We build belt and pinion axes for packaging and handling machines, and we need a compact motor to drive them directly from our existing servo drives.
Please design an AC brushless servo motor with built-in position feedback.

1. Volume: 6,000 a year.
2. Mounting: IEC 60072-1 flange FF75, with a 60 mm j6 pilot 2.5 mm high and four M5 screws on a 75 mm circle, fitted from the motor side. Normal run-out class: shaft end 0.035 mm, pilot and face 0.08 mm.
3. Shaft end: 11 mm k6 by 23 mm, 4 x 4 x 16 mm key, M4 centre thread.
4. Rating: 1.61 N m at stall, 4.74 N m peak, 620 W at 6,000 rpm, from a 460 V class three-phase drive. Phase order U, V, W turns the shaft clockwise, seen from the drive end.
5. Cooling: ratings hold in 40 °C air without a fan, on a 250 x 250 x 6 mm aluminium plate. The drive must be warned before the winding is damaged.
6. Shaft load: a 1 kg pulley and 200 N belt pull at the middle of the shaft end. Bearings last 20,000 hours at full speed.
7. Running: little cogging at low speed; balance grade G2.5 with a half key.
8. Room: 80 mm wide with the connectors facing forward, 125 mm high over them, body 160 mm long behind the mounting face. Mass at most 2.3 kg.
9. Protection: IP66 with both cables plugged in.
10. Feedback: 2,000 lines a turn and index as RS-422 pairs, three commutation signals, 5 V supply. It must be replaceable with the rotor in place.
11. Cables: our M23 quick-lock cables, 9-way power and 17-way signal, must be able to leave forward, sideways or backward.
12. Making: we have machining, presswork, winding, painting and assembly. Regular suppliers cover castings, forgings, extrusions, plastics, rubber, powder metal, sheet work, springs, gears, heat treatment and electronics.

---

**What the shaft asks for**

At 6,000 rpm, 620 W is 620 / 628 = 0.99 N m, so stall sets the winding's heat and the 4.74 N m peak sets the keys. I take the side load at the key's middle, 13 mm ahead of the mounting face: 200 N of belt pull plus 10 N of pulley. The front bearing's centre lies 12 mm behind the face and the rear one's 84 mm further back. The front bearing therefore carries 210 x 109 / 84 = 273 N, and the rear one 63 N.

A 6001 front bearing, which cautious makers rate at 5.1 kN, gives (5,100 / 273)³ = 6,500 million turns, or 18,000 hours. That misses the target. A 6002, at 5.6 kN on the same basis, gives 24,000 hours, and its 15 mm bore leaves a proper shoulder behind the 11 mm shaft end. The rear bearing is a 6000. The front one locates the shaft. The rear one floats under a 50 N wave spring, so the shaft can grow with heat.

The shaft is C45. It is weakest at the inner end of the drive keyway, 5 mm ahead of the mounting face. The 8.5 mm circle left there takes 28 MPa in bending and 39 MPa in torsion at peak. With the keyway's notch factors of 2.1 and 3 they combine to 211 MPa; C45 bears about 250 MPa in endless reversal.

**Twelve teeth, eight poles**

The first real choice is the winding. A distributed winding is smooth, but its crossing end turns need about 20 mm at each end of the core. Coils wound round single teeth fit under insulators 9 mm high. The extra 22 mm would bring the motor from 142.4 to 164.4 mm, past the limit. I choose twelve tooth coils and eight poles.

The stack is 50 mm long and 62 mm across, with a 33 mm bore. Each coil has 68 turns of 0.45 mm wire, four coils in series a phase. I estimate 0.31 mWb a tooth with hot magnets. The linkage is 272 x 0.31 mWb = 0.084 Wb, and the torque at 2.3 A rms is 1.5 x 4 x 0.084 x 3.25 = 1.64 N m. At 8 A rms I expect about 5.1 N m after saturation. The voltage induced at full speed is 2,513 x 0.084 = 211 V peak a phase, or 259 V rms between lines, and about 395 V with the winding's own drop at 8 A rms, within the drive's 460 V.

A phase has about 5.3 ohms when hot, so stall costs 3 x 2.3² x 5.3 = 84 W. I estimate the winding near 125 °C in 40 °C air. The insulation is class F, 155 °C, and three thermistors in series, one on a coil of each phase, trip at 140 °C.

The iron sees 400 Hz at full speed, so plain steel sheet would add a lot of heat. I use 0.5 mm M400-50A, stamped in a progressive die and bought with bonding varnish, so that baking makes the stack solid.

Twelve slots and eight poles cog 24 times a turn, every 15 degrees. Skewing the slots would twist every liner and wedge. I split the rotor instead into two 25 mm cores and turn the second by half a period, 7.5 degrees. The cores are one sintered part; only the shaft's keyways differ in angle.

Each 4.7 g magnet pulls outward with 0.0047 x 0.014 x 628² = 26 N at full speed. It is bonded, and a 0.2 mm stainless sleeve holds it at about 7 MPa of hoop stress; it yields near 200. That leaves a running gap of 0.5 mm. A turned brass ring at each end centres the sleeve and gives metal to drill for balance.

**A frame that grips the stator**

Casting the housing and rear end in one would save a joint. But the stack must stay tight while aluminium outgrows steel by 0.057 mm over an 80 K rise. I make it 0.061 to 0.165 mm oversize. At the tight end that is 0.165 / 62 x 69,000 = 184 MPa on average round the housing, more than die-cast A380 bears. So the housing is extruded 6061-T6, bored right through, with a cast flange and end bell centred in the bore. At 180 °C the bore opens by 0.23 mm and the stator drops in with retaining compound, which takes the torque, under 0.02 MPa of shear, where the hot fit is nearly gone.

The M5 heads sit behind the flange, in corner scallops 40.7 mm long. These leave a wall of 1.98 mm over part of the stack, the weakest place in the frame.

Flange, end bell and cover are A380 die castings; dies are usual at 6,000 a year, and they ask for draft and even walls. Bearing seats, spigots and pilot are then turned. The pilot and the front bearing seat are both in the flange, so spigot play doesn't separate them.

**Keeping water out and leads apart**

O-rings seal both spigots, an FKM lip seal the shaft, a gasket the cover and an O-ring each connector foot. The tapped holes are blind. The end bell's screws open outside its O-ring, so they get sealing washers.

Two bought angled M23 receptacles stand side by side on the end bell, 31.2 mm apart, and swivel half a turn outward. Each pushes its leads through a 14 mm port with a grommet. The three phase leads are 0.75 mm² with PTFE insulation. They run from a ring-shaped connection board behind the coils to a latched connector at the end bell's mouth. The thermistors have their own connector, apart from the encoder's plug. Earth has its own M4 screw.

The encoder is a bought hollow-shaft unit with its own bearings. A bare disc kit would need its gap set at every change. This one slips on the 8 mm tail, and its spring mount takes up run-out. It stands behind the rear bearing, under the cover.

**Order of assembly**

The stator is stacked, baked, lined, wound, wedged, connected and impregnated, then shrunk into the housing from the rear until it stops on a land. The rotor is built and balanced, then joined to the flange with its front bearing, and enters from the front. The rear bearing is 26 mm across and the connection board's bore only 24 mm, so the bearing is pressed on afterwards from behind. The end bell, connectors and encoder follow. Direct current in the winding holds the rotor while the encoder is turned to its index and locked.

To change the encoder, the fitter takes off the cover, one plug, two mount screws and two set screws. The rotor stays in.

**Check against the brief**

1. Volume: about 25 motors a working day, within one tool a part; tool cost and winding time are to be worked out.
2. Mounting: sizes met, with a 60 mm j6 pilot 2.5 mm high and M5 holes on 75 mm. Run-out is toleranced, to be tested. The M5 heads have less than 0.3 mm to the scallop walls, so no plain washer fits.
3. Shaft end: met, at 11 mm k6 by 23 mm, 4 x 4 x 16 mm key, M4 thread.
4. Rating: 1.64 N m at stall and about 5.1 N m peak by calculation; torque, power and voltage to be tested. The phase order is set on the connection board, for clockwise from the drive end.
5. Cooling: about 125 °C estimated, to be tested on the plate. The 140 °C thermistors warn of a lasting overload. At 8 A rms the copper gains about 17 K a second, faster than they can follow, so the drive must also limit the time at peak, to under 30 / 17 = 1.8 s from 125 °C. The buyer has yet to be asked if it can.
6. Bearings: 24,000 hours in fatigue by calculation, and over 90,000 at the rear. Whether the grease lasts 20,000 hours at motor temperature is to be worked out from its maker's chart and tested.
7. Running: cogging to be tested; every rotor is balanced to G2.5 with a half key.
8. Room: met, at 70 mm wide, 112.2 mm high and 142.4 mm long over the cover screws, against 80, 125 and 160 mm. A connector turned backward reaches 145.8 mm. Mass is estimated at 2.1 kg, against 2.3 kg, to be weighed.
9. IP66: to be tested. The seal's lip runs at 4.7 m/s and will wear: its land on the shaft must be hardened, and a change interval set.
10. Feedback: met, with 2,000 lines, index, RS-422 pairs, commutation and 5 V, including replacement.
11. Cables: half a turn each covers all three directions. With both turned sideways, the connectors' backs are only about 0.4 mm apart, which the play of their foot screws can use up. They must be set apart as they are screwed down, and this is to be tested.
12. Making: met with the processes named; magnets, bearings, connectors and encoder are bought.

Two weak spots stay open, beside a limit on repair. At the tightest fit the thin housing wall carries an estimated 210 MPa at 20 °C, and its outer skin sets slightly; the 0.085 mm tolerance on the sheets' outside must narrow to stop that. The coils put 68 x 0.159 = 10.8 mm² of copper into about 19 mm², so the wire must lie in neat layers; that needs proving on the winder, or the wire must be thinner. And the rotor can't come out before the rear bearing is pulled.

design.py (build123d, millimetres) builds the pieces and their assembly, and ends with product, the parts list, where each made piece names the folder of its shop programs. Its other words: bodies: what moves as one, the first standing still; joins: how the copies of a body hold; joints: a tree, each at 0 in the pose drawn; holds_by: the pair that keeps a setting, or hand, or load; flexible: thin and springy; stops: copies that meet at the end of a range; cables: drawn only; order: each copy with the way it comes from, and how far; show: about six seconds of the product at work; stands: false if it is held, hung or bolted down; mounted: what a wall, door or bench holds; in_place: wound, tied or threaded where it sits; carries: the load of its use; yearly: how many are made in a year; spec: the ratings, loads, sizes and flows of such a product; drives: what moves each axis; tools: tool points with their payload; tolerances: datums, sizes and fits that matter, by piece. Part 1 of 2:

FILE: design.py
"""AC brushless servo motor: 70 mm frame, 12 slots, 8 poles, 1.61 N m, 6000 rpm, 460 V class."""

import math
from functools import cache

from build123d import *


# Pieces on the motor's axis are built with Z pointing from the shaft end to the cover and Y up.
# A size named *_AT is a station: the distance behind the mounting face.

# Frame
SQUARE, CORNER_R = 70, 6
FLANGE_T, HOUSING_L, BELL_L, COVER_L = 9, 83, 32, 16
GASKET_T, GASKET_GAP = 1.5, 1.2  # squeezed by a fifth when the cover's lip seats
BELL_AT = FLANGE_T + HOUSING_L
COVER_AT = BELL_AT + BELL_L
STOCK, FLANGE_DRAFT, INNER_DRAFT = 0.5, 1, 1.5  # on the die castings
LEAD_IN, SEAM = 0.5, 0.3
PITCH = {2.5: 0.45, 3: 0.5, 4: 0.7}

# Mounting face: IEC 60072-1 flange FF75
PILOT_D, PILOT_H = 60, 2.5
RECESS_D, RECESS_AT = 52, 1  # the pilot is a ring: a hub on the shaft's shoulder runs clear of flange and seal
MOUNT_PCD, MOUNT_D = 75, 5.8

# Housing
GROOVE = [(35, 15), (32.2, 12.4), (35, 7.6)]  # outer lip, root and inner lip of each side groove
SCALLOP_FROM, SCALLOP_R, SCALLOP_L = 22, 4.5, 40.7  # room for the heads of ISO 4762 M5 mounting screws, and for their key
EXTRUDED_BORE, STATOR_BORE = 59.5, 62
LAND_BORE, LAND_L, LAND_RAMP = 61, 4, 3  # the stack stops on this land
BORE_LEAD = (0.5, 1.2)  # lets the O-rings in
SPIGOT_L, SPIGOT_PLAY = 4.8, 0.03
CORD, GLAND_W, GLAND_DEPTH, GLAND_FROM = 1.5, 2, 1.15, 1.4
FLANGE_SCREW = (18, 30.5)  # mirrored about both axes
BELL_SCREW = (25.2, 23.7)  # repeated every quarter turn
COVER_SCREW = (21, 30)  # repeated every quarter turn
FRAME_THREAD = (3, 7.5, 9.5)  # size, thread depth, drill depth
FRAME_CLAMP, M25_CLEAR, M3_CLEAR, M3_COUNTERBORE = 5.5, 2.9, 3.4, 6
SEALING_WASHER, SPOT_FACE_D = (3.2, 6, 0.5), 6.5  # the end bell's screw holes open outside its O-ring

# Bearings and seal: bore, outside, width, outside of the inner ring
FRONT_BEARING, FRONT_BEARING_AT = (15, 32, 9, 20.4), 7.5  # 6002, locating
REAR_BEARING, REAR_BEARING_AT = (10, 26, 8, 15.1), 92  # 6000, floating
SEAL, SEAL_SPARE = (15, 25, 5), 0.3  # its seat is deeper than the seal, as DIN 3760 asks
BORE_GROOVE, BORE_CLIP_T = (33.7, 1.3), 1.2  # DIN 472 for 32
SHAFT_GROOVE, SHAFT_CLIP_T = (14.3, 1.1), 1  # DIN 471 for 15
SHIM, END_FLOAT = (26, 31.8, 0.3), 0.03  # the shim is picked to leave the outer ring 0.05 of float at most
RING_AT = FRONT_BEARING_AT + FRONT_BEARING[2]
SPRING_AT, SPRING_ROOM = REAR_BEARING_AT + REAR_BEARING[2], 3

# Front flange, inside
HUB_R, HUB_END, POCKET_R, POCKET_FLOOR, WEB_BORE = 19.3, 19.2, 28.3, 4.5, 23
CORNER_CORE = (30.5, 18.6)

# End bell, from its front face
BELL_DRAFT, DECK = 0.7, 34.5  # the deck carries the receptacles
BELL_ROOM, BELL_RECESS, BELL_RECESS_R, TAIL_HOLE = 60.4, 1.5, 28.2, 16
BELL_HUB_R, BELL_HUB_FROM, BELL_HUB_END = 16.2, -0.6, 13.5
WINDOW_R, WINDOWS = (18, 27.5), ((302, 364), (202, 238))  # the phase and thermistor headers pass these on their leads
POST_R, POST_D, POST_TOP, POST_ANGLES = 20, 5.5, 15, (90, 270)  # for the encoder's flex mount
LEDGES, LEDGE_W, LEDGE_TOP = [(8, -25.2), (-8, -25.2)], 7, 20  # for the header bracket
EARTH_BOSS, EARTH_D, EARTH_TOP = (22.5, 8.5), 8, 12
COVER_BOSS_D, DECK_PAD = 7.6, 1.4  # the pad under the deck keeps its tapped holes blind
COVER_THREAD, POST_THREAD, EARTH_THREAD, FOOT_THREAD = (3, 10, 12), (2.5, 6.6, 8), (4, 7.8, 9), (2.5, 3.8, 4.5)
PORT_D, PORT_DEPTH, GROMMET_SEAT = 14, 10, (17, 1)  # each plug and the earth lug pass the port with their leads on

# Cover
COVER_SQUARE, COVER_DRAFT, COVER_EDGE_R = 69.2, 1.25, 2
COVER_WALL, COVER_RIM, COVER_LIP, NOSE_D, NOSE_L, NOSE_PLAY = 2.5, 4, 1.5, 3, 1.6, 0.25

# Stator
SLOTS, SHEETS, SHEET_T = 12, 100, 0.5
SHEET_GRADE = "electrical steel M400-50A"
ELECTRICAL_SHEET = f"strip of {SHEET_GRADE} to EN 10106, bought with bonding varnish on both sides"
STACK_AT, STACK_L = 27, SHEETS * SHEET_T
STATOR_D, STATOR_ID = STATOR_BORE + 0.08, 33  # a shrink fit, of which the warm housing gives up 0.06
TOOTH_W, SLOT_MOUTH, SLOT_NECK, SLOT_TOP, SLOT_FLOOR, SLOT_R = 4.6, 2.2, 17.3, 18, 27.6, 0.6
HALF_PITCH = 180 / SLOTS
INSULATOR_D, INSULATOR_T, INSULATOR_H, INSULATOR_WALL, HORN_TOP, RIB_W = 60, 3, 9, 1.5, 6.2, 3.6
LINER_T, LINER_PROUD = 0.25, INSULATOR_T  # 3 of creepage from coil to iron, at the stack's ends as at the slot's mouth
WEDGE_STEM, WEDGE_PLAY = 1, 0.03
LUG_ANGLES, LUG_W, LUG_T, LUG_H = (30, 120, 210), 3, 1.1, 3.5  # uneven, so that the board fits one way; they lead it onto the pins
COIL_FROM, COIL_TO, COIL_PLAY, NEEDLE_GAP, WIRE_D, TURNS = 19.6, 26.6, 0.1, 1.8, 0.45, 68
PIN_R, PIN_D, PIN_L, PIN_HELD, PIN_GRIP, WRAP_L = 18.2, 1, 8, 2.5, 0.08, 1.4  # a blind hole shuts each pin's foot off from the rotor
THERMISTOR, THERMISTOR_R, THERMISTOR_ANGLES = (3.4, 2.8, 9), 22.6, (180, 150, 120)  # in its caps; on the end turns of one coil of each phase

# Connection board
BOARD_T = 1.6
RING_BOARD_AT, RING_BOARD_D, RING_BOARD_ID = STACK_AT + STACK_L + INSULATOR_H, 55.6, 24
PIN_HOLE, PHASE_HOLE = 1.3, 1.4
FIRST_COILS = (0, 2, 1)  # of U, V and W, counted clockwise from the rear
PHASE_PAD_R, PHASE_PAD_ANGLES = 21.2, [HALF_PITCH / 2 - k * 2 * HALF_PITCH for k in FIRST_COILS]  # U, V, W
NOTCH_R, NOTCH_W, NOTCH_ANGLE = 24.7, 6, 225  # where the thermistors' leads pass

# Rotor
POLES, CORE_L, STEP_SKEW = 8, STACK_L / 2, 7.5  # the second core's keyway is turned by half a cogging period
CORE_BORE, CORE_D, CORE_FLAT = 15, 28, 12.5
CORE_KEY_L, CORE_KEYWAY = 22, (4.05, 9.2)  # DIN 6885 A; the keyway's width (D10) and its reach from the axis
MAGNET_W, MAGNET_R = 8.6, 15.65
BALANCE_L, BALANCE_PILOT, BALANCE_PLAY, BALANCE_BEVEL = 4, 2.5, 0.04, 1.2  # the bevel keeps 3 from the wraps on the terminal pins
SLEEVE_D, SLEEVE_WALL, SLEEVE_L = 32, 0.2, STACK_L + 2 * BALANCE_PILOT - 0.6
ROTOR_AT, ROTOR_END = STACK_AT - BALANCE_L, STACK_AT + STACK_L + BALANCE_L

# Shaft: end 11 k6 x 23 to IEC 60072-1, with its shoulder in the plane of the mounting face
SHAFT_D, SHAFT_END, SHAFT_LEAD = 11, 23, 0.35
KEY_W, KEY_L, KEYWAY_W, KEYWAY_DEPTH, KEY_AT = 4, 16, 3.97, 2.5, -13
CENTRE_THREAD, CENTRE_HOLES = (4, 10, 13), (5.3, 2.5)  # DIN 332 D at the drive end, A at the tail
COLLAR_D, NECK_D, TAIL_D, TAIL_END = 18, 13, 8, 131
BEARING_GRIP, CORE_PLAY, TAIL_PLAY = 0.008, 0.025, 0.01  # the cores' play is the gap for their retaining compound
RELIEF_W, RELIEF_DEPTH = SHAFT_GROOVE[1], 0.2  # at the shoulder of each seat

# Encoder, a hollow-shaft unit on its own bearings, from its flex mount
ENCODER_AT, ENCODER_D, ENCODER_L, FLEX_T = BELL_AT + POST_TOP, 31, 18.5, 0.2
ENCODER_COLLAR_D, SET_SCREW_Z, SET_SCREW_ANGLES = 14, 21.5, (180, 270)
SIGNAL_SOCKET, SIGNAL_PLUG, SIGNAL_PITCH = (0, 11.2), (9.2, 4.4, 6), 1.25  # the plug goes in by half its height

# Headers and plugs of the stator's leads, each from the bracket's front face, with its latch outward
BRACKET_AT, BRACKET_T = BELL_AT + LEDGE_TOP, 1.5
BRACKET_BAR, BRACKET_WING = (6.5, -3.8), (-6.2, 7.3, 9.4)  # its edges, from the screws and from a header's middle
HEADER_R, HEADER_PITCH, HEADER_WALL = 23.5, 3, 0.85
PHASE_HEADER, SENSOR_HEADER = (3, 315), (1, 225)  # pairs of ways, and angle
HEADER_FROM, HEADER_TOP, PLUG_TOP, EAR_REACH = -6, 11, 18.5, 2  # the latches stand behind the end bell's mouth, free for a finger

# Receptacles, each from the middle of its foot, with x toward the shaft end and z up
RECEPTACLE_AT, RECEPTACLE_Y = 105, 15.6  # the hoods pass each other back to back
FOOT, FOOT_PLATE, FOOT_BLOCK, FOOT_H, FOOT_HOLES = 25.7, 3, 11.3, 13.8, 19.8
BARREL_Z, HOOD_R, HOOD_FRONT, HOOD_BACK = 27.4, 13.1, 22, -13.9
KNEE_TOP, HOOD_TOP, HOOD_SLOPE = 34.2, 41.8, 3.2  # the hood falls toward the front
HOOD_SEAM = [(-20, 37), (-14, 37), (-11, KNEE_TOP), (-6, KNEE_TOP), (13.2, FOOT_H)]
BARREL_D, BARREL_BORE, BARREL_END, BARREL_THREAD = 21.7, 19.4, 40.8, (23, 1)  # M23 x 1 with SpeedTec lanes
INSERT_FROM, INSERT_TO = 14, 28
POWER_PINS = [(-5, 1.5), (-2, -2.5), (2, -2.5), (5, 1.5)]  # earth, U, V, W
SPARE_PINS = [(-3.6, 5.4), (0, 6.3), (3.6, 5.4), (-3.2, -6.2), (3.2, -6.2)]  # for the brake option


def polar(r, angle):
    return r * math.cos(math.radians(angle)), r * math.sin(math.radians(angle))


def pinwheel(x, y):
    return [(x, y), (-y, x), (-x, -y), (y, -x)]


def mirrored(x, y):
    return [(x, y), (-x, y), (-x, -y), (x, -y)]


def lean(depth, angle):
    return depth * math.tan(math.radians(angle))


MOUNT_HOLES = pinwheel(*polar(MOUNT_PCD / 2, 45))
POSTS = [polar(POST_R, a) for a in POST_ANGLES]
FEEDBACK_PINS = [*(polar(6.8, 90 + k * 360 / 11) for k in range(11)), *(polar(3.4, 90 + k * 72) for k in range(5)), (0, 0)]


def outline(points, plane=Plane.XZ):
    """A closed outline; on the usual plane it is a half section (radius, z) to revolve about Z."""
    with BuildSketch(plane) as sketch:
        Polygon(*points, align=None)
    return sketch.sketch


def band(bore, outside, start, end):
    """The half section of a plain ring."""
    return outline([(bore / 2, start), (outside / 2, start), (outside / 2, end), (bore / 2, end)])


def tapped_hole(d, thread, drilled):
    """The room of a blind tapped hole that runs from the origin toward -Z."""
    core = (d - PITCH[d]) / 2
    with BuildPart() as hole:
        revolve(outline([(0, 0), (d / 2, 0), (d / 2, -thread), (core, -thread), (core, -drilled), (0, -drilled - lean(core, 20))]), Axis.Z)
    return hole.part


def circles(part, *places):
    """The round edges about Z nearest to each (radius, z)."""
    rings = [e for e in part.edges().filter_by(GeomType.CIRCLE) if math.hypot(e.arc_center.X, e.arc_center.Y) < 0.01]
    return [min(rings, key=lambda e: math.hypot(e.radius - r, e.arc_center.Z - z)) for r, z in places]


def cast_boss(d, height):
    """A round boss with draft and a radius at its root."""
    root = d / 2 + lean(height, 2)
    with BuildPart() as boss:
        with BuildSketch(Plane.XZ) as half:
            Polygon((0, -0.5), (root + 1, -0.5), (root + 1, 0), (root, 0), (d / 2, height), (0, height), align=None)
            fillet(half.vertices().sort_by_distance((root, 0))[0], 0.8)
        revolve(axis=Axis.Z)
    return boss.part


# ---------------------------------------------------------------- frame


def housing_section():
    """The extruded profile."""
    with BuildSketch() as section:
        RectangleRounded(SQUARE, SQUARE, CORNER_R)
        for sx, sy in mirrored(1, 1):
            Polygon(*[(sx * x, sy * y) for x, y in GROOVE][:: sx * sy], align=None, mode=Mode.SUBTRACT)
        for (_, height), radius in zip(GROOVE, (0.4, 0.6, 1.5)):
            fillet([v for v in section.vertices() if math.isclose(abs(v.Y), height)], radius)
        Circle(EXTRUDED_BORE / 2, mode=Mode.SUBTRACT)
    return section.sketch


LAND_END = STACK_AT - FLANGE_T
HOUSING_BORE = [
    (STATOR_BORE / 2 + BORE_LEAD[0], 0), (STATOR_BORE / 2, BORE_LEAD[1]), (STATOR_BORE / 2, LAND_END - LAND_L - LAND_RAMP),
    (LAND_BORE / 2, LAND_END - LAND_L), (LAND_BORE / 2, LAND_END),
    (STATOR_BORE / 2, LAND_END), (STATOR_BORE / 2, HOUSING_L - BORE_LEAD[1]), (STATOR_BORE / 2 + BORE_LEAD[0], HOUSING_L)]


def make_housing():
    with BuildPart() as housing:
        with BuildSketch():
            RectangleRounded(SQUARE, SQUARE, CORNER_R)
        extrude(amount=HOUSING_L)
        chamfer(housing.edges().filter_by(Plane.XY), SEAM)
        extrude(housing_section(), HOUSING_L, mode=Mode.INTERSECT)
        revolve(outline([(0, 0), *HOUSING_BORE, (0, HOUSING_L)]), Axis.Z, mode=Mode.SUBTRACT)
        with BuildSketch():
            with Locations(*mirrored(SCALLOP_FROM + 15, SCALLOP_FROM + 15)):
                RectangleRounded(30, 30, SCALLOP_R)
        extrude(amount=SCALLOP_L, mode=Mode.SUBTRACT)
        with Locations(*mirrored(*FLANGE_SCREW)):
            add(tapped_hole(*FRAME_THREAD), rotation=(180, 0, 0), mode=Mode.SUBTRACT)
        with Locations(*[(x, y, HOUSING_L) for x, y in pinwheel(*BELL_SCREW)]):
            add(tapped_hole(*FRAME_THREAD), mode=Mode.SUBTRACT)
    return housing.part


SPIGOT_R = (STATOR_BORE - SPIGOT_PLAY) / 2
SEAL_FLOOR, BEARING_FLOOR = RECESS_AT + SEAL[2] + SEAL_SPARE, FRONT_BEARING_AT - SHIM[2]
CLIP_GROOVE_AT = RING_AT + BORE_CLIP_T + END_FLOAT - BORE_GROOVE[1]
FLANGE_PILOT = [(PILOT_D / 2 - SEAM, -PILOT_H), (PILOT_D / 2, SEAM - PILOT_H), (PILOT_D / 2, 0)]
FLANGE_RECESS = [(RECESS_D / 2 + SEAM, -PILOT_H), (RECESS_D / 2, SEAM - PILOT_H), (RECESS_D / 2, RECESS_AT)]
FLANGE_SEAL_SEAT = [(SEAL[1] / 2 + SEAM, RECESS_AT), (SEAL[1] / 2, RECESS_AT + 2 * SEAM), (SEAL[1] / 2, SEAL_FLOOR), (WEB_BORE / 2, SEAL_FLOOR)]
FLANGE_SPIGOT = [(SPIGOT_R - LEAD_IN, FLANGE_T + SPIGOT_L), (SPIGOT_R, FLANGE_T + SPIGOT_L - LEAD_IN), (SPIGOT_R, FLANGE_T)]
FLANGE_BEARING_SEAT = [
    (FRONT_BEARING[1] / 2 + LEAD_IN, HUB_END), (FRONT_BEARING[1] / 2, HUB_END - LEAD_IN),
    (FRONT_BEARING[1] / 2, BEARING_FLOOR), (WEB_BORE / 2, BEARING_FLOOR)]


def flange_casting():
    """The front flange as it leaves the die, which parts at the back of the square."""
    front, parting, rim, hub = -PILOT_H - STOCK, FLANGE_T + STOCK, FLANGE_T + SPIGOT_L + STOCK, HUB_END + STOCK
    seal, web, seat = SEAL[1] / 2 - STOCK, WEB_BORE / 2 - STOCK, FRONT_BEARING[1] / 2 - STOCK
    pilot, recess, spigot = PILOT_D / 2 + STOCK, RECESS_D / 2 - STOCK, STATOR_BORE / 2 + STOCK
    with BuildPart() as flange:
        with BuildSketch(Plane.XY.offset(parting)):
            RectangleRounded(SQUARE, SQUARE, CORNER_R)
        extrude(amount=-parting - STOCK, taper=FLANGE_DRAFT)
        revolve(outline([(0, front), (pilot, front), (pilot + 0.15, 0), (spigot + 0.2, FLANGE_T), (spigot, rim), (POCKET_R + 0.3, rim),
                         (POCKET_R + 0.1, parting), (HUB_R + 0.4, parting), (HUB_R, hub), (0, hub)]), Axis.Z)
        # six pockets between ribs keep the walls even
        with BuildSketch(Plane.XY.offset(parting)) as pockets:
            Circle(POCKET_R - 0.1)
            Circle(HUB_R + 0.8, mode=Mode.SUBTRACT)
            with PolarLocations(POCKET_R, 6):
                Rectangle(20, 2.5, mode=Mode.SUBTRACT)
            fillet(pockets.vertices(), 2)
        extrude(amount=POCKET_FLOOR - parting, taper=3, mode=Mode.SUBTRACT)
        fillet(flange.edges().filter_by(Plane.XY).filter_by_position(Axis.Z, POCKET_FLOOR - 0.1, POCKET_FLOOR + 0.1), 1)
        revolve(outline([(0, front), (recess + 0.15, front), (recess - 0.2, RECESS_AT - STOCK), (seal + 0.2, RECESS_AT - STOCK), (seal - 0.2, SEAL_FLOOR - STOCK),
                         (web - 0.4, SEAL_FLOOR - STOCK), (web - 0.2, BEARING_FLOOR + STOCK), (seat - 0.3, BEARING_FLOOR + STOCK), (seat + 0.25, hub), (0, hub)]),
                Axis.Z, mode=Mode.SUBTRACT)
        fillet(circles(flange, (pilot, -STOCK), (recess, RECESS_AT - STOCK), (spigot, parting), (seat, BEARING_FLOOR), (seal, SEAL_FLOOR)), 0.8)
        with BuildSketch(Plane.XY.offset(parting)):
            with Locations(*MOUNT_HOLES):
                Circle(MOUNT_D / 2 - 0.25)
        extrude(amount=-parting - 2 * STOCK, taper=2.5, mode=Mode.SUBTRACT)
        # the corners are cored from the front at the counterbores, and from the back under the housing
        with BuildSketch(Plane.XY.offset(-STOCK)):
            with Locations(*mirrored(*FLANGE_SCREW)):
                Circle(M3_COUNTERBORE / 2 - 0.3)
        extrude(amount=FLANGE_T - FRAME_CLAMP + 0.2, taper=5, mode=Mode.SUBTRACT)
        for places, d, depth in ((mirrored(*FLANGE_SCREW), M3_CLEAR - 0.4, FRAME_CLAMP - 1), (mirrored(*CORNER_CORE), 5, FLANGE_T - 2)):
            with BuildSketch(Plane.XY.offset(parting)):
                with Locations(*places):
                    Circle(d / 2)
            extrude(amount=-depth, taper=3.5, mode=Mode.SUBTRACT)
    return flange.part


def make_front_flange():
    rim, gland = FLANGE_T + SPIGOT_L, FLANGE_T + GLAND_FROM
    with BuildPart() as flange:
        add(flange_casting())
        revolve(outline([*FLANGE_SEAL_SEAT[::-1], *FLANGE_RECESS[::-1], *FLANGE_PILOT, (SQUARE, 0), (SQUARE, FLANGE_T), *FLANGE_SPIGOT[::-1],
                         (HUB_R + 3, rim), (HUB_R + 3, HUB_END), *FLANGE_BEARING_SEAT]), Axis.Z, mode=Mode.INTERSECT)
        revolve(band(STATOR_BORE - 2 * GLAND_DEPTH, SQUARE, gland, gland + GLAND_W), Axis.Z, mode=Mode.SUBTRACT)
        revolve(band(0, BORE_GROOVE[0], CLIP_GROOVE_AT, CLIP_GROOVE_AT + BORE_GROOVE[1]), Axis.Z, mode=Mode.SUBTRACT)
        chamfer(flange.faces().filter_by(Plane.XY).filter_by_position(Axis.Z, -0.1, 0.1)[0].outer_wire().edges(), SEAM)
        with Locations(*MOUNT_HOLES):
            Hole(MOUNT_D / 2)
        with Locations(-Plane.XY), Locations(*mirrored(*FLANGE_SCREW)):
            CounterBoreHole(M3_CLEAR / 2, M3_COUNTERBORE / 2, FLANGE_T - FRAME_CLAMP)
    return flange.part


SPRING_FLOOR, WASHER_SEAT = SPRING_AT + SPRING_ROOM - BELL_AT, FRAME_CLAMP - SEALING_WASHER[2]
BELL_SPIGOT = [(SPIGOT_R - LEAD_IN, -SPIGOT_L), (SPIGOT_R, LEAD_IN - SPIGOT_L), (SPIGOT_R, 0)]
REAR_SEAT_R = REAR_BEARING[1] / 2
BELL_BEARING_SEAT = [(REAR_SEAT_R + LEAD_IN, BELL_HUB_FROM), (REAR_SEAT_R, BELL_HUB_FROM + LEAD_IN), (REAR_SEAT_R, SPRING_FLOOR), (TAIL_HOLE / 2 - 1, SPRING_FLOOR)]
PORTS = [(side * RECEPTACLE_Y, RECEPTACLE_AT - BELL_AT) for side in (1, -1)]  # x and z on the deck
FOOT_SCREWS = [(x + dx, z + dz) for x, z in PORTS for dx, dz in mirrored(FOOT_HOLES / 2, FOOT_HOLES / 2)]


def bell_opening():
    """The mouth of the end bell, with the bosses for the cover screws."""
    with BuildSketch() as opening:
        with Locations((0, -DECK_PAD / 2)):
            walls = RectangleRounded(BELL_ROOM, BELL_ROOM - DECK_PAD, 2).wire()
        with Locations(*pinwheel(*COVER_SCREW)):
            Circle(COVER_BOSS_D / 2, mode=Mode.SUBTRACT)
        fillet([v for v in opening.vertices(Select.LAST) if walls.distance_to(v) < 0.01], 1.8)
    return opening.sketch


def bell_casting():
    """The end bell as it leaves the die, which parts at the front of the square."""
    rim, hub, spigot, seat = -SPIGOT_L - STOCK, BELL_HUB_FROM - STOCK, STATOR_BORE / 2 + STOCK, REAR_SEAT_R - STOCK
    with BuildPart() as bell:
        with BuildSketch(Plane.XY.offset(-STOCK)):
            RectangleRounded(SQUARE, SQUARE, CORNER_R)
        extrude(amount=BELL_L + 2 * STOCK, taper=BELL_DRAFT)
        extrude(Plane.XY.offset(BELL_L + STOCK) * bell_opening(), FRAME_CLAMP - BELL_L - STOCK, taper=INNER_DRAFT, mode=Mode.SUBTRACT)
        # ledges for the header bracket
        with BuildSketch(Plane.XY.offset(FRAME_CLAMP - 1)):
            with Locations(*LEDGES), Locations((0, -2.5)):
                SlotCenterToCenter(5, LEDGE_W, rotation=90)
        extrude(amount=LEDGE_TOP - FRAME_CLAMP + 1, taper=2)
        roots = [(x + side * LEDGE_W / 2, -BELL_ROOM / 2, LEDGE_TOP / 2) for x, _ in LEDGES for side in (1, -1)]
        fillet([bell.edges().sort_by_distance(root)[0] for root in roots], 1.2)
        fillet(bell.edges().filter_by(Plane.XY).filter_by_position(Axis.Z, FRAME_CLAMP - 0.1, FRAME_CLAMP + 0.1), 0.8)
        # bearing hub, posts for the encoder, earth boss
        for places, d, top in (([(0, 0)], 2 * BELL_HUB_R, BELL_HUB_END), (POSTS, POST_D, POST_TOP + STOCK), ([EARTH_BOSS], EARTH_D, EARTH_TOP + STOCK)):
            with Locations(*[(x, y, FRAME_CLAMP) for x, y in places]):
                add(cast_boss(d, top - FRAME_CLAMP))
        with BuildSketch(Plane.XY.offset(FRAME_CLAMP - 1)):
            with Locations(*[Rot(0, 0, a) * Pos(POST_R - 3, 0) for a in POST_ANGLES]):
                Rectangle(6, 4)
        extrude(amount=BELL_HUB_END - FRAME_CLAMP, taper=3)
        # spigot, and the recess that clears the connection board
        revolve(outline([(0, rim), (spigot, rim), (spigot + 0.2, 0), (0, 0)]), Axis.Z)
        revolve(outline([(0, rim), (BELL_RECESS_R + 0.2, rim), (BELL_RECESS_R - 0.2, BELL_RECESS), (BELL_HUB_R + 0.3, BELL_RECESS), (BELL_HUB_R, hub), (0, hub)]),
                Axis.Z, mode=Mode.SUBTRACT)
        fillet(bell.edges().filter_by(Plane.XY).filter_by_position(Axis.Z, BELL_RECESS - 0.1, BELL_RECESS + 0.1), 0.8)
        revolve(outline([(0, hub), (seat + 0.25, hub), (seat - 0.3, SPRING_FLOOR - STOCK), (TAIL_HOLE / 2, SPRING_FLOOR - STOCK),
                         (TAIL_HOLE / 2 + 0.3, BELL_HUB_END + 1), (0, BELL_HUB_END + 1)]), Axis.Z, mode=Mode.SUBTRACT)
        fillet(circles(bell, (spigot, -STOCK), (seat, SPRING_FLOOR)), 0.8)
        with BuildSketch(Plane.XY.offset(FRAME_CLAMP + STOCK)) as windows:
            for start, end in WINDOWS:
                Polygon((0, 0), polar(SQUARE, start), polar(SQUARE, end), align=None)
            Circle(WINDOW_R[1], mode=Mode.INTERSECT)
            Circle(WINDOW_R[0], mode=Mode.SUBTRACT)
            fillet(windows.vertices(), 2)
        extrude(amount=-FRAME_CLAMP, taper=4, mode=Mode.SUBTRACT)
    return bell.part


def make_end_bell():
    with BuildPart() as bell:
        add(bell_casting())
        revolve(outline([*BELL_BEARING_SEAT[::-1], (BELL_HUB_R + 3, BELL_HUB_FROM), (BELL_HUB_R + 3, -SPIGOT_L), *BELL_SPIGOT,
                         (SQUARE, 0), (SQUARE, BELL_L), (TAIL_HOLE / 2 - 1, BELL_L)]), Axis.Z, mode=Mode.INTERSECT)
        revolve(band(STATOR_BORE - 2 * GLAND_DEPTH, SQUARE, -GLAND_FROM - GLAND_W, -GLAND_FROM), Axis.Z, mode=Mode.SUBTRACT)
        for places, d, top, thread in ((POSTS, POST_D, POST_TOP, POST_THREAD), ([EARTH_BOSS], EARTH_D, EARTH_TOP, EARTH_THREAD)):
            with Locations(*[(x, y, top) for x, y in places]):
                Cylinder(d / 2 + 1, 2 * STOCK, align=(Align.CENTER, Align.CENTER, Align.MIN), mode=Mode.SUBTRACT)
                add(tapped_hole(*thread), mode=Mode.SUBTRACT)
        with Locations(*[(x, y, LEDGE_TOP) for x, y in LEDGES]):
            add(tapped_hole(*POST_THREAD), mode=Mode.SUBTRACT)
        with Locations(*[(x, y, BELL_L) for x, y in pinwheel(*COVER_SCREW)]):
            add(tapped_hole(*COVER_THREAD), mode=Mode.SUBTRACT)
        with Locations(*[(x, y, BELL_L) for x, y in pinwheel(*BELL_SCREW)]):
            CounterBoreHole(M3_CLEAR / 2, SPOT_FACE_D / 2, BELL_L - WASHER_SEAT)
        split(bisect_by=Plane.ZX.offset(DECK), keep=Keep.BOTTOM)
        with Locations(*[Location((x, DECK, z), (-90, 0, 0)) for x, z in PORTS]):
            CounterBoreHole(PORT_D / 2, GROMMET_SEAT[0] / 2, GROMMET_SEAT[1], PORT_DEPTH)
            CounterSinkHole(PORT_D / 2, PORT_D / 2 + GROMMET_SEAT[1] + SEAM, PORT_DEPTH, 90)
        with Locations(*[Location((x, DECK, z), (-90, 0, 0)) for x, z in FOOT_SCREWS]):
            add(tapped_hole(*FOOT_THREAD), mode=Mode.SUBTRACT)
    return bell.part


def make_cover():
    room, rebate = COVER_SQUARE - 2 * COVER_RIM, COVER_SQUARE - 2 * COVER_LIP
    nose = (BELL_ROOM - NOSE_D) / 2 - NOSE_PLAY
    with BuildPart() as cover:
        with BuildSketch():
            RectangleRounded(COVER_SQUARE, COVER_SQUARE, CORNER_R)
        extrude(amount=COVER_L, taper=COVER_DRAFT)
        fillet(cover.edges().group_by(Axis.Z)[-1], COVER_EDGE_R)
        with BuildSketch() as inside:
            Rectangle(room, room)
            with PolarLocations(0, 4), Locations(Location(COVER_SCREW, 90)):
                Circle(COVER_BOSS_D / 2, mode=Mode.SUBTRACT)
            with PolarLocations(room / 2 + 1, 4):
                SlotOverall(13, 4.4, mode=Mode.SUBTRACT)
            fillet([v for v in inside.vertices() if math.isclose(max(abs(v.X), abs(v.Y)), room / 2)], 1.6)
        extrude(amount=COVER_L - COVER_WALL, taper=2.5, mode=Mode.SUBTRACT)
        fillet(cover.edges().filter_by(Plane.XY).filter_by_position(Axis.Z, 1, COVER_L - COVER_WALL + 0.1), 0.8)
        # the gasket lies in a rebate, whose lip seats on the end bell
        with BuildSketch():
            RectangleRounded(rebate, rebate, CORNER_R - COVER_LIP)
        extrude(amount=GASKET_GAP, taper=9, mode=Mode.SUBTRACT)
        # four noses centre the cover in the end bell
        with BuildSketch(Plane.XY.offset(GASKET_GAP)):
            with Locations((nose, 0), (-nose, 0), (0, -nose), (0, nose - DECK_PAD)):
                Circle(NOSE_D / 2)
        extrude(amount=-GASKET_GAP - NOSE_L, taper=5)
        with BuildSketch():
            with Locations(*pinwheel(*COVER_SCREW)):
                Circle(M3_CLEAR / 2 + 0.1 + lean(COVER_L, INNER_DRAFT))
        extrude(amount=COVER_L + 1, taper=INNER_DRAFT, mode=Mode.SUBTRACT)
    return cover.part


GASKET_SQUARE = COVER_SQUARE - 2 * COVER_LIP - 0.6


def make_cover_gasket():
    """Runs inboard of the four screws, so that their holes stay outside the sealed room."""
    with BuildPart() as gasket:
        with BuildSketch():
            Rectangle(SQUARE, SQUARE)
            RectangleRounded(BELL_ROOM, BELL_ROOM, 2.5, mode=Mode.SUBTRACT)
            with Locations(*pinwheel(*COVER_SCREW)):
                Circle(COVER_BOSS_D / 2 + 0.4)
            with PolarLocations(0, 4), Locations((COVER_SCREW[0], COVER_SCREW[1] + 3)):
                SlotCenterToCenter(6, M3_CLEAR, rotation=90, mode=Mode.SUBTRACT)
            RectangleRounded(GASKET_SQUARE, GASKET_SQUARE, CORNER_R - COVER_LIP, mode=Mode.INTERSECT)
        extrude(amount=GASKET_T)
    return gasket.part


# ---------------------------------------------------------------- stator


def slot_half_width(u, inset=0.0):
    """Half the width of a slot, u from the axis, inside a lining of that thickness."""
    return lean(u, HALF_PITCH) - (TOOTH_W / 2 + inset) / math.cos(math.radians(HALF_PITCH))


def slot_outline():
    """One slot, along X."""
    side = [(STATOR_ID / 2 - 1, SLOT_MOUTH / 2), (SLOT_NECK, SLOT_MOUTH / 2), (SLOT_TOP, slot_half_width(SLOT_TOP)), (SLOT_FLOOR, slot_half_width(SLOT_FLOOR))]
    with BuildSketch() as slot:
        Polygon(*[(u, -v) for u, v in side], *side[::-1], align=None)
        fillet(slot.vertices().group_by(Axis.X)[-1], SLOT_R)
        fillet(slot.vertices().filter_by_position(Axis.X, SLOT_NECK, SLOT_TOP), SLOT_R / 2)
    return slot.sketch


def make_stator_lamination():
    with BuildPart() as sheet:
        with BuildSketch():
            Circle(STATOR_D / 2)
            Circle(STATOR_ID / 2, mode=Mode.SUBTRACT)
            with PolarLocations(0, SLOTS, HALF_PITCH):
                add(slot_outline(), mode=Mode.SUBTRACT)
        extrude(amount=SHEET_T)
    return sheet.part


LINER_L = STACK_L + 2 * LINER_PROUD


def slot_wall(inset):
    """One side of a slot inside a lining of that thickness: the floor's corner, the corner under the tooth tip, and the edge of the mouth."""
    top, mouth = Vector(SLOT_TOP, slot_half_width(SLOT_TOP)), Vector(SLOT_NECK, SLOT_MOUTH / 2)
    off_flank, off_tip = Vector(*polar(1, HALF_PITCH - 90)), (top - mouth).normalized().rotate(Axis.Z, -90)
    corners = [top + (off_flank + off_tip) * (inset / (1 + off_flank.dot(off_tip))), mouth + off_tip * inset]
    return [(SLOT_FLOOR - inset, slot_half_width(SLOT_FLOOR - inset, inset)), *[(p.X, p.Y) for p in corners]]


def liner_section():
    side = [*slot_wall(0), *slot_wall(LINER_T)[::-1]]
    with BuildSketch() as section:
        Polygon(*side, *[(u, -v) for u, v in side[::-1]], align=None)
        for inset in (LINER_T, 0):
            folds = [(u, way * v) for u, v in slot_wall(inset)[:2] for way in (1, -1)]
            fillet([section.vertices().sort_by_distance(fold)[0] for fold in folds], SLOT_R - inset)
    return section.sketch


def make_slot_liner():
    """A trough of film between the iron and the coils, with lips under both tooth tips."""
    with BuildPart() as liner:
        extrude(liner_section(), LINER_L)
    return liner.part


def wedge_section():
    inset, face = LINER_T + WEDGE_PLAY, COIL_FROM - WEDGE_PLAY
    shoulder = Vector(face, -TOOTH_W / 2 - inset).rotate(Axis.Z, HALF_PITCH)
    root = face / math.cos(math.radians(HALF_PITCH)) - lean(WEDGE_STEM / 2, HALF_PITCH)
    side = [(SLOT_FLOOR - inset, WEDGE_STEM / 2), (root, WEDGE_STEM / 2), (shoulder.X, shoulder.Y), *slot_wall(inset)[1:]]
    with BuildSketch() as section:
        Polygon(*side, *[(u, -v) for u, v in side[::-1]], align=None)
        fillet(section.vertices(), SLOT_R - LINER_T)
    return section.sketch


def make_slot_wedge():
    """Its head shuts the slot over the liner's lips and backs the first turns; its stem parts the two phases."""
    with BuildPart() as wedge:
        extrude(wedge_section(), LINER_L)
    return wedge.part


HORN_FROM, HORN_TO, RIB_FROM = STATOR_ID / 2 + 0.3, COIL_FROM - COIL_PLAY, COIL_TO + COIL_PLAY


def tooth_post(inner, outer, top):
    """A drafted post on an insulator's tooth on X, from its inner and its outer corner."""
    with BuildPart() as post:
        for z in (INSULATOR_T, top):
            inset = lean(z - INSULATOR_T, 1)
            side = [(inner[0] + inset, inner[1] - inset), (outer[0] - inset, outer[1] - inset)]
            with BuildSketch(Plane.XY.offset(z)) as plan:
                Polygon(*[(x, -y) for x, y in side], *side[::-1], align=None)
                fillet(plan.vertices(), 0.4)
        loft(ruled=True)
    return post.part


def insulator_ring():
    """What both insulators share: the cover of the stack's end, the rim, and a rib behind each coil."""
    rim = INSULATOR_D / 2
    with BuildPart() as ring:
        revolve(outline([(STATOR_ID / 2 + 0.2, 0), (rim, 0), (rim - 0.1, INSULATOR_H), (rim - INSULATOR_WALL + 0.1, INSULATOR_H),
                         (rim - INSULATOR_WALL, INSULATOR_T), (STATOR_ID / 2 + 0.2, INSULATOR_T)]), Axis.Z)
        fillet(circles(ring, (rim - INSULATOR_WALL, INSULATOR_T)), 0.4)
        with BuildSketch():
            with PolarLocations(0, SLOTS, HALF_PITCH):
                add(slot_outline())
        extrude(amount=INSULATOR_T, mode=Mode.SUBTRACT)
        with PolarLocations(0, SLOTS):
            add(tooth_post((RIB_FROM, RIB_W / 2), (rim - 0.5, RIB_W / 2), INSULATOR_H))
    return ring.part


def make_end_insulator():
    """At the drive end; the wedges slide in between its horns."""
    with BuildPart() as insulator:
        add(insulator_ring())
        with PolarLocations(0, SLOTS):
            add(tooth_post(*[(x, TOOTH_W / 2 - 0.1) for x in (HORN_FROM, HORN_TO)], HORN_TOP))
    return insulator.part


def make_terminal_insulator():
    """At the lead end; each horn is a post for the two pins on which the winder starts and ends its coil."""
    with BuildPart() as insulator:
        add(insulator_ring())
        with PolarLocations(0, SLOTS):
            add(tooth_post(*[(x, lean(x, HALF_PITCH) - SLOT_MOUTH / 2) for x in (HORN_FROM, HORN_TO)], HORN_TOP))
        with PolarLocations(PIN_R, 2 * SLOTS, HALF_PITCH / 2), Locations((0, 0, HORN_TOP)):
            Hole(PIN_D / 2, PIN_HELD)
        with BuildSketch(Plane.XY.offset(INSULATOR_H)):
            with Locations(*[Rot(0, 0, a) * Pos(RIB_FROM + 0.15, 0) for a in LUG_ANGLES]):
                RectangleRounded(LUG_T, LUG_W, 0.4, align=(Align.MIN, Align.CENTER))
        extrude(amount=LUG_H, taper=2)
    return insulator.part


def make_terminal_pin():
    """Its star-shaped foot, which bites into the post, is drawn round; its tip is pointed for the board."""
    r, foot = PIN_D / 2, (PIN_D + PIN_GRIP) / 2
    with BuildPart() as pin:
        revolve(outline([(0, 0), (r - 0.2, 0), (foot, 0.4), (foot, PIN_HELD), (r, PIN_HELD), (r, PIN_L - 0.6), (r - 0.35, PIN_L), (0, PIN_L)]), Axis.Z)
    return pin.part


def coil_build(x):
    """How thick the turns lie, x along the tooth."""
    return lean(x, HALF_PITCH) - NEEDLE_GAP / 2 / math.cos(math.radians(HALF_PITCH)) - TOOTH_W / 2 - LINER_T


def make_coil():
    """The coil on the tooth on X, with both ends wrapped on their pins; z = 0 is the middle of the stack. All twelve are wound the same way round."""
    # the turns are drawn as one body
    width, wrap = TOOTH_W + 2 * LINER_T, STACK_L / 2 + HORN_TOP + 0.2
    with BuildPart() as coil:
        for x in (COIL_FROM, COIL_TO):
            with BuildSketch(Plane.YZ.offset(x)):
                RectangleRounded(width + 2 * coil_build(x), LINER_L + 2 * coil_build(x), coil_build(x) + 0.3)
        loft(ruled=True)
        Box(SQUARE, width, LINER_L, mode=Mode.SUBTRACT)
        for x, y in (polar(PIN_R, side * HALF_PITCH / 2) for side in (1, -1)):
            with BuildSketch(Plane.XY.offset(wrap)), Locations((x, y)):
                Circle(PIN_D / 2 + WIRE_D)
                Circle(PIN_D / 2 + 0.02, mode=Mode.SUBTRACT)
            extrude(amount=WRAP_L)
            with BuildLine() as tail:
                FilletPolyline((x + (PIN_D + WIRE_D) / 2, y, wrap + WIRE_D), (COIL_FROM + 0.3, y, wrap + WIRE_D), (COIL_FROM + 0.3, y, LINER_L / 2 + 1), radius=WIRE_D)
            with BuildSketch(Plane(tail.line @ 0, z_dir=tail.line % 0)):
                Circle(WIRE_D / 2)
            sweep()
    return coil.part


def make_thermistor():
    """One bead of the three, in its two caps, which the resin wets; it lies on z = 0, along Y."""
    width, height, length = THERMISTOR
    with BuildPart() as bead:
        with BuildSketch(Plane.XZ):
            RectangleRounded(width, height, 0.8, align=(Align.CENTER, Align.MIN))
        extrude(amount=length / 2, both=True)
    return bead.part


def connection_board_outline():
    with BuildSketch() as board:
        Circle(RING_BOARD_D / 2)
        Circle(RING_BOARD_ID / 2, mode=Mode.SUBTRACT)
        for angles, start, width in ((LUG_ANGLES, RIB_FROM, LUG_W + 0.4), ([NOTCH_ANGLE], NOTCH_R, NOTCH_W)):
            with Locations(*[Rot(0, 0, a) * Pos(start, 0) for a in angles]):
                RectangleRounded(5, width, 0.6, align=(Align.MIN, Align.CENTER), mode=Mode.SUBTRACT)
    return board.sketch


def make_connection_board():
    with BuildPart() as board:
        extrude(connection_board_outline(), BOARD_T)
        with PolarLocations(PIN_R, 2 * SLOTS, HALF_PITCH / 2):
            Hole(PIN_HOLE / 2)
        with Locations(*[polar(PHASE_PAD_R, a) for a in PHASE_PAD_ANGLES]):
            Hole(PHASE_HOLE / 2)
    return board.part


def header_size(pairs):
    return 2 * HEADER_PITCH + HEADER_WALL, pairs * HEADER_PITCH + HEADER_WALL


def header_window(pairs):
    depth, width = header_size(pairs)
    with BuildSketch() as window:
        Rectangle(depth + 0.5, width + 2 * EAR_REACH + 0.1)
        with Locations((depth / 2, 0)):
            Rectangle(3, 3)
        fillet(window.vertices(), 0.5)
    return window.sketch


def bracket_outline():
    """A bar on the two ledges, with a wing round each header."""
    wing = [Vector(HEADER_R + r, BRACKET_WING[2]).rotate(Axis.Z, PHASE_HEADER[1]) for r in BRACKET_WING[:2]]
    top, bottom = (LEDGES[0][1] + y for y in BRACKET_BAR)
    side = [(wing[0].X + top - wing[0].Y, top), *[(p.X, p.Y) for p in wing], (wing[1].X + bottom - wing[1].Y, bottom)]
    with BuildSketch() as bracket:
        Polygon(*side[::-1], *[(-x, y) for x, y in side], align=None)
        with Locations(POSTS[1]):
            Circle(3.3, mode=Mode.SUBTRACT)
        fillet(bracket.vertices(), 0.8)
        for pairs, angle in (PHASE_HEADER, SENSOR_HEADER):
            with Locations(Rot(0, 0, angle) * Pos(HEADER_R, 0)):
                add(header_window(pairs), mode=Mode.SUBTRACT)
    return bracket.sketch


def make_header_bracket():
    """Holds both headers at the end bell's mouth, away from the winding's heat; a notch for its catch lets each in one way."""
    with BuildPart() as bracket:
        extrude(bracket_outline(), BRACKET_T)
        with Locations(*LEDGES):
            Hole(M25_CLEAR / 2)
    return bracket.part


# ---------------------------------------------------------------- rotor

# diameter, from, to
SHAFT_STEPS = {
    "end": (SHAFT_D + 0.006, -SHAFT_END, 0),  # the middle of k6
    "seal land": (SEAL[0] - 0.04, 0, FRONT_BEARING_AT),
    "front seat": (FRONT_BEARING[0] + BEARING_GRIP, FRONT_BEARING_AT, RING_AT),
    "collar": (COLLAR_D, RING_AT, ROTOR_AT),
    "core seat": (CORE_BORE - CORE_PLAY, ROTOR_AT, ROTOR_END + 1),
    "neck": (NECK_D, ROTOR_END + 1, REAR_BEARING_AT),
    "rear seat": (REAR_BEARING[0] + BEARING_GRIP, REAR_BEARING_AT, SPRING_AT + 1),
    "tail": (TAIL_D - TAIL_PLAY, SPRING_AT + 1, TAIL_END),
}
# diameter, from
SHAFT_GROOVES = [
    (SHAFT_D - 2 * RELIEF_DEPTH, -RELIEF_W), (SHAFT_GROOVE[0], FRONT_BEARING_AT - RELIEF_W), (FRONT_BEARING[0] - 2 * RELIEF_DEPTH, RING_AT - RELIEF_W),
    (CORE_BORE - 2 * RELIEF_DEPTH, ROTOR_AT), (REAR_BEARING[0] - 2 * RELIEF_DEPTH, REAR_BEARING_AT), (TAIL_D - 2 * RELIEF_DEPTH, SHAFT_STEPS["tail"][1])]
# middle, length, the seat's diameter, turn
KEYWAYS = [(KEY_AT, KEY_L, SHAFT_D, 0), *[(STACK_AT + (k + 0.5) * CORE_L, CORE_KEY_L, CORE_BORE, k * STEP_SKEW) for k in range(2)]]
KEY_FLOORS = [Rot(0, 0, turn) * Pos(KEYWAY_DEPTH - d / 2, 0, middle) for middle, _, d, turn in KEYWAYS]


def shaft_profile(stock=None):
    """Radius and station from the shaft end to the tail, each step but the front seat and the collar with its lead-in; stock: what named steps keep for grinding."""
    points = []
    for name, (d, start, end) in SHAFT_STEPS.items():
        extra = (stock or {}).get(name, 0)
        r, lead = d / 2 + extra, SHAFT_LEAD + extra
        if name in ("end", "seal land"):
            points += [(r - lead, start), (r, start + lead), (r, end)]
        elif start >= ROTOR_AT:
            points += [(r, start), (r, end - lead), (r - lead, end)]
        else:
            points += [(r, start), (r, end)]
    return points


def make_shaft():
    with BuildPart() as shaft:
        revolve(outline([(0, -SHAFT_END), *shaft_profile(), (0, TAIL_END)]), Axis.Z)
        for d, start in SHAFT_GROOVES:
            revolve(band(d, COLLAR_D + 1, start, start + RELIEF_W), Axis.Z, mode=Mode.SUBTRACT)
        for floor, (_, length, _, _) in zip(KEY_FLOORS, KEYWAYS):
            with BuildSketch(floor * Plane.YZ.location):
                SlotOverall(length, KEYWAY_W, rotation=90)
            extrude(amount=-KEY_W, mode=Mode.SUBTRACT)
        with Locations(Location((0, 0, -SHAFT_END), (180, 0, 0))):
            add(tapped_hole(*CENTRE_THREAD), mode=Mode.SUBTRACT)
        for d, end, way in zip(CENTRE_HOLES, (-SHAFT_END, TAIL_END), (1, -1)):
            revolve(outline([(0, end), (d / 2, end), (0, end + way * lean(d / 2, 60))]), Axis.Z, mode=Mode.SUBTRACT)
    return shaft.part


CORE_MOUTH = [(0, 0), (CORE_BORE / 2 + 0.4, 0), (CORE_BORE / 2 + 0.1, 0.3)]


def core_section():
    with BuildSketch() as section:
        RegularPolygon(CORE_D / 2, POLES, major_radius=False)
        with PolarLocations(CORE_FLAT + 2, POLES):
            Rectangle(4, MAGNET_W + 0.15, mode=Mode.SUBTRACT)
        fillet([v for v in section.vertices() if math.hypot(v.X, v.Y) > CORE_D / 2], 0.3)
    return section.sketch


def core_keyway():
    with BuildSketch() as keyway:
        RectangleRounded(CORE_KEYWAY[1], CORE_KEYWAY[0], 0.25, align=(Align.MAX, Align.CENTER))
    return keyway.sketch

def make_rotor_core():
    """Carries the flux under eight magnets; the ribs between them set their pitch and take the torque."""
    with BuildPart() as core:
        extrude(core_section(), CORE_L)
        mouth = [*CORE_MOUTH, (CORE_BORE / 2, CORE_MOUTH[-1][1])]
        revolve(outline([*mouth, *[(r, CORE_L - z) for r, z in mouth[::-1]]]), Axis.Z, mode=Mode.SUBTRACT)
        extrude(core_keyway(), CORE_L, mode=Mode.SUBTRACT)
    return core.part


def make_rotor_magnet():
    with BuildPart() as magnet:
        with BuildSketch():
            Circle(MAGNET_R)
            with Locations((CORE_FLAT + 5, 0)):
                Rectangle(10, MAGNET_W, mode=Mode.INTERSECT)
        extrude(amount=CORE_L - 0.2)
    return magnet.part


def make_rotor_sleeve():
    with BuildPart() as sleeve:
        revolve(band(SLEEVE_D - 2 * SLEEVE_WALL, SLEEVE_D, 0, SLEEVE_L), Axis.Z)
    return sleeve.part


def make_key(length):
    with BuildPart() as key:
        with BuildSketch(Plane.YZ):
            SlotOverall(length, KEY_W, rotation=90)
        extrude(amount=-KEY_W)
        chamfer(key.edges().filter_by(Plane.YZ), 0.2)
    return key.part


BALANCE_PILOT_R = (SLEEVE_D - BALANCE_PLAY) / 2 - SLEEVE_WALL
BALANCE_OUTSIDE = [(BALANCE_PILOT_R - SEAM, 0), (BALANCE_PILOT_R, SEAM), (BALANCE_PILOT_R, BALANCE_PILOT), (SLEEVE_D / 2, BALANCE_PILOT),
                   (SLEEVE_D / 2, BALANCE_L - BALANCE_BEVEL), (SLEEVE_D / 2 - BALANCE_BEVEL, BALANCE_L)]
BALANCE_BORE = [(CORE_BORE / 2 + SEAM, 0), (CORE_BORE / 2, SEAM), (CORE_BORE / 2, BALANCE_L - SEAM), (CORE_BORE / 2 + SEAM, BALANCE_L)]


def make_balance_ring():
    """Centres and stops the sleeve, and is drilled in its outer face to balance the rotor; z = 0 lies on the core."""
    # a hole of 3 x 3 at radius 12 takes off 2.2 g mm; the holes differ from rotor to rotor and are left out
    with BuildPart() as ring:
        revolve(outline([*BALANCE_OUTSIDE, *BALANCE_BORE[::-1]]), Axis.Z)
    return ring.part


# ---------------------------------------------------------------- bought parts


def make_inner_ring(bore, outside, width, shoulder):
    with BuildPart() as ring:
        revolve(band(bore, shoulder, 0, width), Axis.Z)
        with Locations((0, 0, width / 2)):
            Torus((bore + outside) / 4, 0.23 * width + 0.02, mode=Mode.SUBTRACT)
    return ring.part


def make_outer_ring(bore, outside, width, shoulder):
    # the row of balls is drawn as one bead on this ring
    with BuildPart() as ring:
        revolve(band(shoulder + 0.2, outside, 0, width), Axis.Z)
        chamfer(ring.edges().filter_by(GeomType.CIRCLE).group_by(SortBy.RADIUS)[-1], 0.3)
        with Locations((0, 0, width / 2)):
            Torus((bore + outside) / 4, 0.23 * width)
    return ring.part


def make_shaft_seal():
    """Drawn free: its rubber jacket is 0.2 larger than the seat, and both lips are smaller than the shaft."""
    bore, outside, width = SEAL[0] / 2, SEAL[1] / 2 + 0.1, SEAL[2]
    with BuildPart() as seal:
        revolve(outline([(bore - 0.1, 0.6), (bore + 0.9, 0), (outside, 0), (outside, width - 0.5), (outside - 0.4, width), (outside - 1.5, width), (outside - 1.5, 1.8),
                         (bore + 2, 1.8), (bore + 2, width - 0.5), (bore + 0.8, width - 0.5), (bore - 0.15, width - 1.5), (bore + 0.6, 2)]), Axis.Z)
    return seal.part


def make_bore_circlip():
    with BuildPart() as clip:
        with BuildSketch():
            Circle(BORE_GROOVE[0] / 2)
            with Locations((0, 0.6)):
                Circle(14.2, mode=Mode.SUBTRACT)
            with Locations(polar(13.4, 70), polar(13.4, 110)):
                Circle(2.4)
                Circle(1.25, mode=Mode.SUBTRACT)
            with Locations((0, 15)):
                Rectangle(5, 8, mode=Mode.SUBTRACT)
        extrude(amount=BORE_CLIP_T)
    return clip.part


def make_shaft_circlip():
    with BuildPart() as clip:
        with BuildSketch():
            with Locations((0, -0.55)):
                Circle(8.8)
            with Locations(polar(9, 75), polar(9, 105)):
                Circle(1.7)
                Circle(0.85, mode=Mode.SUBTRACT)
            Circle(SHAFT_GROOVE[0] / 2, mode=Mode.SUBTRACT)
            with Locations((0, 8.5)):
                Rectangle(1.4, 6, mode=Mode.SUBTRACT)
        extrude(amount=SHAFT_CLIP_T)
    return clip.part


def make_wave_spring():
    """Three turns of three waves, crest to crest, 7.5 high when free; its outer crests are drawn 0.1 into the bearing and the end bell."""
    # the turns are drawn as closed rings
    strip, turns, merge = 0.3, 3, 0.1
    rise = (SPRING_ROOM + 0.2 - merge) / turns
    swing = (rise + merge - strip) / 2
    with BuildPart() as spring:
        for turn in range(turns):
            for start in range(0, 360, 60):
                for angle in range(start, start + 61, 10):
                    z = turn * rise + swing * (1 - (-1) ** turn * math.cos(math.radians(3 * angle)))
                    with BuildSketch(Plane.XZ.rotated((0, 0, angle))):
                        with Locations((REAR_SEAT_R - 1.8, z + strip / 2)):
                            Rectangle(2.6 - 0.1 * (turn % 2), strip)
                loft()
    return spring.part


def make_o_ring(bore):
    with BuildPart() as ring:
        Torus((bore + CORD) / 2, CORD / 2)
    return ring.part


def make_cap_screw(d, length):
    head, key = {2.5: (4.5, 2), 3: (5.5, 2.5)}[d]
    with BuildPart() as screw:
        revolve(outline([(0, -length), (0.38 * d, -length), (d / 2, 0.12 * d - length), (d / 2, 0), (head / 2, 0), (head / 2, 0.9 * d), (0.45 * head, d), (0, d)]), Axis.Z)
        with BuildSketch(Plane.XY.offset(d)):
            RegularPolygon(key / 2, 6, major_radius=False)
        extrude(amount=-0.55 * d, mode=Mode.SUBTRACT)
    return screw.part


def make_set_screw(d, length):
    with BuildPart() as screw:
        revolve(outline([(0, -length), (0.38 * d, -length), (d / 2, 0.12 * d - length), (d / 2, 0), (0, 0)]), Axis.Z)
        with BuildSketch():
            RegularPolygon(d / 4, 6, major_radius=False)
        extrude(amount=-0.39 * length, mode=Mode.SUBTRACT)
    return screw.part


def make_pan_screw(d, length):
    head, height = {3: (5.6, 2.4), 4: (8, 3.1)}[d]
    with BuildPart() as screw:
        revolve(outline([(0, -length), (0.38 * d, -length), (d / 2, 0.12 * d - length), (d / 2, 0), (head / 2, 0), (head / 2, height), (0, height)]), Axis.Z)
        fillet(screw.edges().group_by(Axis.Z)[-1], height / 2)
        with BuildSketch(Plane.XY.offset(height)):
            Rectangle(d, d / 5)
            Rectangle(d / 5, d)
        extrude(amount=-height / 2, mode=Mode.SUBTRACT)
    return screw.part


EYE_T, LOCK_WASHER_T, LUG_REACH, LUG_ANGLE = 0.8, 0.5, 12, 108


def make_earth_lug():
    with BuildPart() as lug:
        with BuildSketch():
            Circle(4)
            Rectangle(LUG_REACH - 1, 2.6, align=(Align.MIN, Align.CENTER))
            Circle(2.15, mode=Mode.SUBTRACT)
        extrude(amount=EYE_T)
        with BuildSketch(Plane.YZ.offset(LUG_REACH)):
            with Locations((0, 1.7)):
                Circle(1.6)
                Circle(0.8, mode=Mode.SUBTRACT)
        extrude(amount=-5)
    return lug.part


def make_lead_grommet():
    """Comes on the leads, and is pushed into the port behind their plugs; its barb catches under the deck."""
    neck, rim, seat, grip = PORT_D / 2 + 0.1, GROMMET_SEAT[0] / 2 - 0.2, GROMMET_SEAT[1], 6.4
    with BuildPart() as grommet:
        revolve(outline([(neck - 2.6, 0), (rim, 0), (rim, -seat), (neck, -seat), (neck, -grip), (neck + 0.4, -grip), (neck - 0.3, -grip - 0.8),
                         (neck - 1, -grip - 0.8), (neck - 2.6, -2)]), Axis.Z)
    return grommet.part


def make_washer(bore, outside, thickness):
    with BuildPart() as washer:
        revolve(band(bore, outside, 0, thickness), Axis.Z)
    return washer.part


def make_header(pairs):
    """A pin housing for crimped leads; its two sprung ears snap into the bracket."""
    depth, width = header_size(pairs)
    side, ear = width / 2, width / 2 + EAR_REACH
    with BuildPart() as header:
        with BuildSketch(Plane.XY.offset(HEADER_FROM)):
            Rectangle(depth, width)
        extrude(amount=HEADER_TOP - HEADER_FROM)
        with BuildSketch(Plane.YZ):
            Polygon((side, 8.5), (side, 7), (ear - 0.9, 6.5), (ear - 0.9, -1.2), (ear + 1.3, -1.2), (ear + 1.3, 0), (ear, 0), (ear, BRACKET_T + 0.1),
                    (ear + 0.55, BRACKET_T + 0.1), (ear, 4.5), (ear, 7), align=None)
            mirror(about=Plane.YZ)
        extrude(amount=2, both=True)
        extrude(outline([(depth / 2, HEADER_TOP - 2.8), (depth / 2 + 1.1, HEADER_TOP - 2.8), (depth / 2 + 1.1, HEADER_TOP - 2.2), (depth / 2, HEADER_TOP - 0.5)]), 0.7, both=True)
        with GridLocations(HEADER_PITCH, HEADER_PITCH, 2, pairs), Locations((0, 0, HEADER_TOP)):
            Box(2.6, 2.6, 13.6, mode=Mode.SUBTRACT)
    return header.part


def make_plug(pairs):
    depth, width = header_size(pairs)
    latch = [(0, 2), (0, 3), (1.3, 3), (1.3, 7), (2.2, 7), (2.2, -4), (1.3, -4), (0.5, -2.9), (1.3, -2.9), (1.3, 2)]
    with BuildPart() as plug:
        with BuildSketch(Plane.XY.offset(HEADER_TOP)):
            Rectangle(depth, width)
        extrude(amount=PLUG_TOP - HEADER_TOP)
        with GridLocations(HEADER_PITCH, HEADER_PITCH, 2, pairs), Locations((0, 0, HEADER_TOP)):
            Box(2.5, 2.5, 13.2)
        extrude(outline([(depth / 2 + x, HEADER_TOP + z) for x, z in latch]), 1.7, both=True)
    return plug.part


def make_encoder_case():
    """The standing part. Its flex mount, a thin spring plate, takes the torque and gives way to the shaft's run-out and end position."""
    with BuildPart() as case:
        with BuildSketch():
            SlotCenterToCenter(2 * POST_R, 6.4, rotation=POST_ANGLES[0])
            Circle(ENCODER_D / 2 - 1)
            Circle(ENCODER_D / 2 - 5, mode=Mode.SUBTRACT)
            with Locations(*POSTS):
                Circle(M25_CLEAR / 2, mode=Mode.SUBTRACT)
        extrude(amount=FLEX_T)
        with BuildSketch():
            with PolarLocations(ENCODER_D / 2 - 3, 2, POST_ANGLES[0] + 90):
                Circle(1.8)
        extrude(amount=1.5)
        revolve(band(TAIL_D + 2.06, ENCODER_D, 1.5, ENCODER_L), Axis.Z)
        chamfer(circles(case, (ENCODER_D / 2, ENCODER_L)), LEAD_IN)
        with Locations((*SIGNAL_SOCKET, ENCODER_L)):
            Box(SIGNAL_PLUG[0] + 0.1, SIGNAL_PLUG[1] + 0.1, SIGNAL_PLUG[2], mode=Mode.SUBTRACT)
            with Locations((0, -SIGNAL_PLUG[1] / 2)):
                Box(2.1, 1.3, SIGNAL_PLUG[2], mode=Mode.SUBTRACT)
    return case.part


SET_SCREWS = [Rot(0, 0, a) * Pos(ENCODER_COLLAR_D / 2, 0, SET_SCREW_Z) * Rot(0, 90, 0) for a in SET_SCREW_ANGLES]


def make_encoder_hollow_shaft():
    with BuildPart() as shaft:
        revolve(band(TAIL_D, TAIL_D + 2, 1, SET_SCREW_Z), Axis.Z)
        revolve(band(TAIL_D, ENCODER_COLLAR_D, SET_SCREW_Z - 2.5, SET_SCREW_Z + 2.5), Axis.Z)
        chamfer(circles(shaft, (TAIL_D / 2, 1)), SEAM)
        with Locations(*SET_SCREWS):
            Hole(1.5, TAIL_D / 2)
    return shaft.part


def make_signal_plug():
    """Two rows of six ways, with a key on one side."""
    with BuildPart() as plug:
        Box(*SIGNAL_PLUG)
        with Locations((0, -SIGNAL_PLUG[1] / 2)):
            Box(2, 1.2, SIGNAL_PLUG[2])
    return plug.part


# ---------------------------------------------------------------- M23 receptacles

BARREL_AXIS = Axis((0, 0, BARREL_Z), (1, 0, 0))
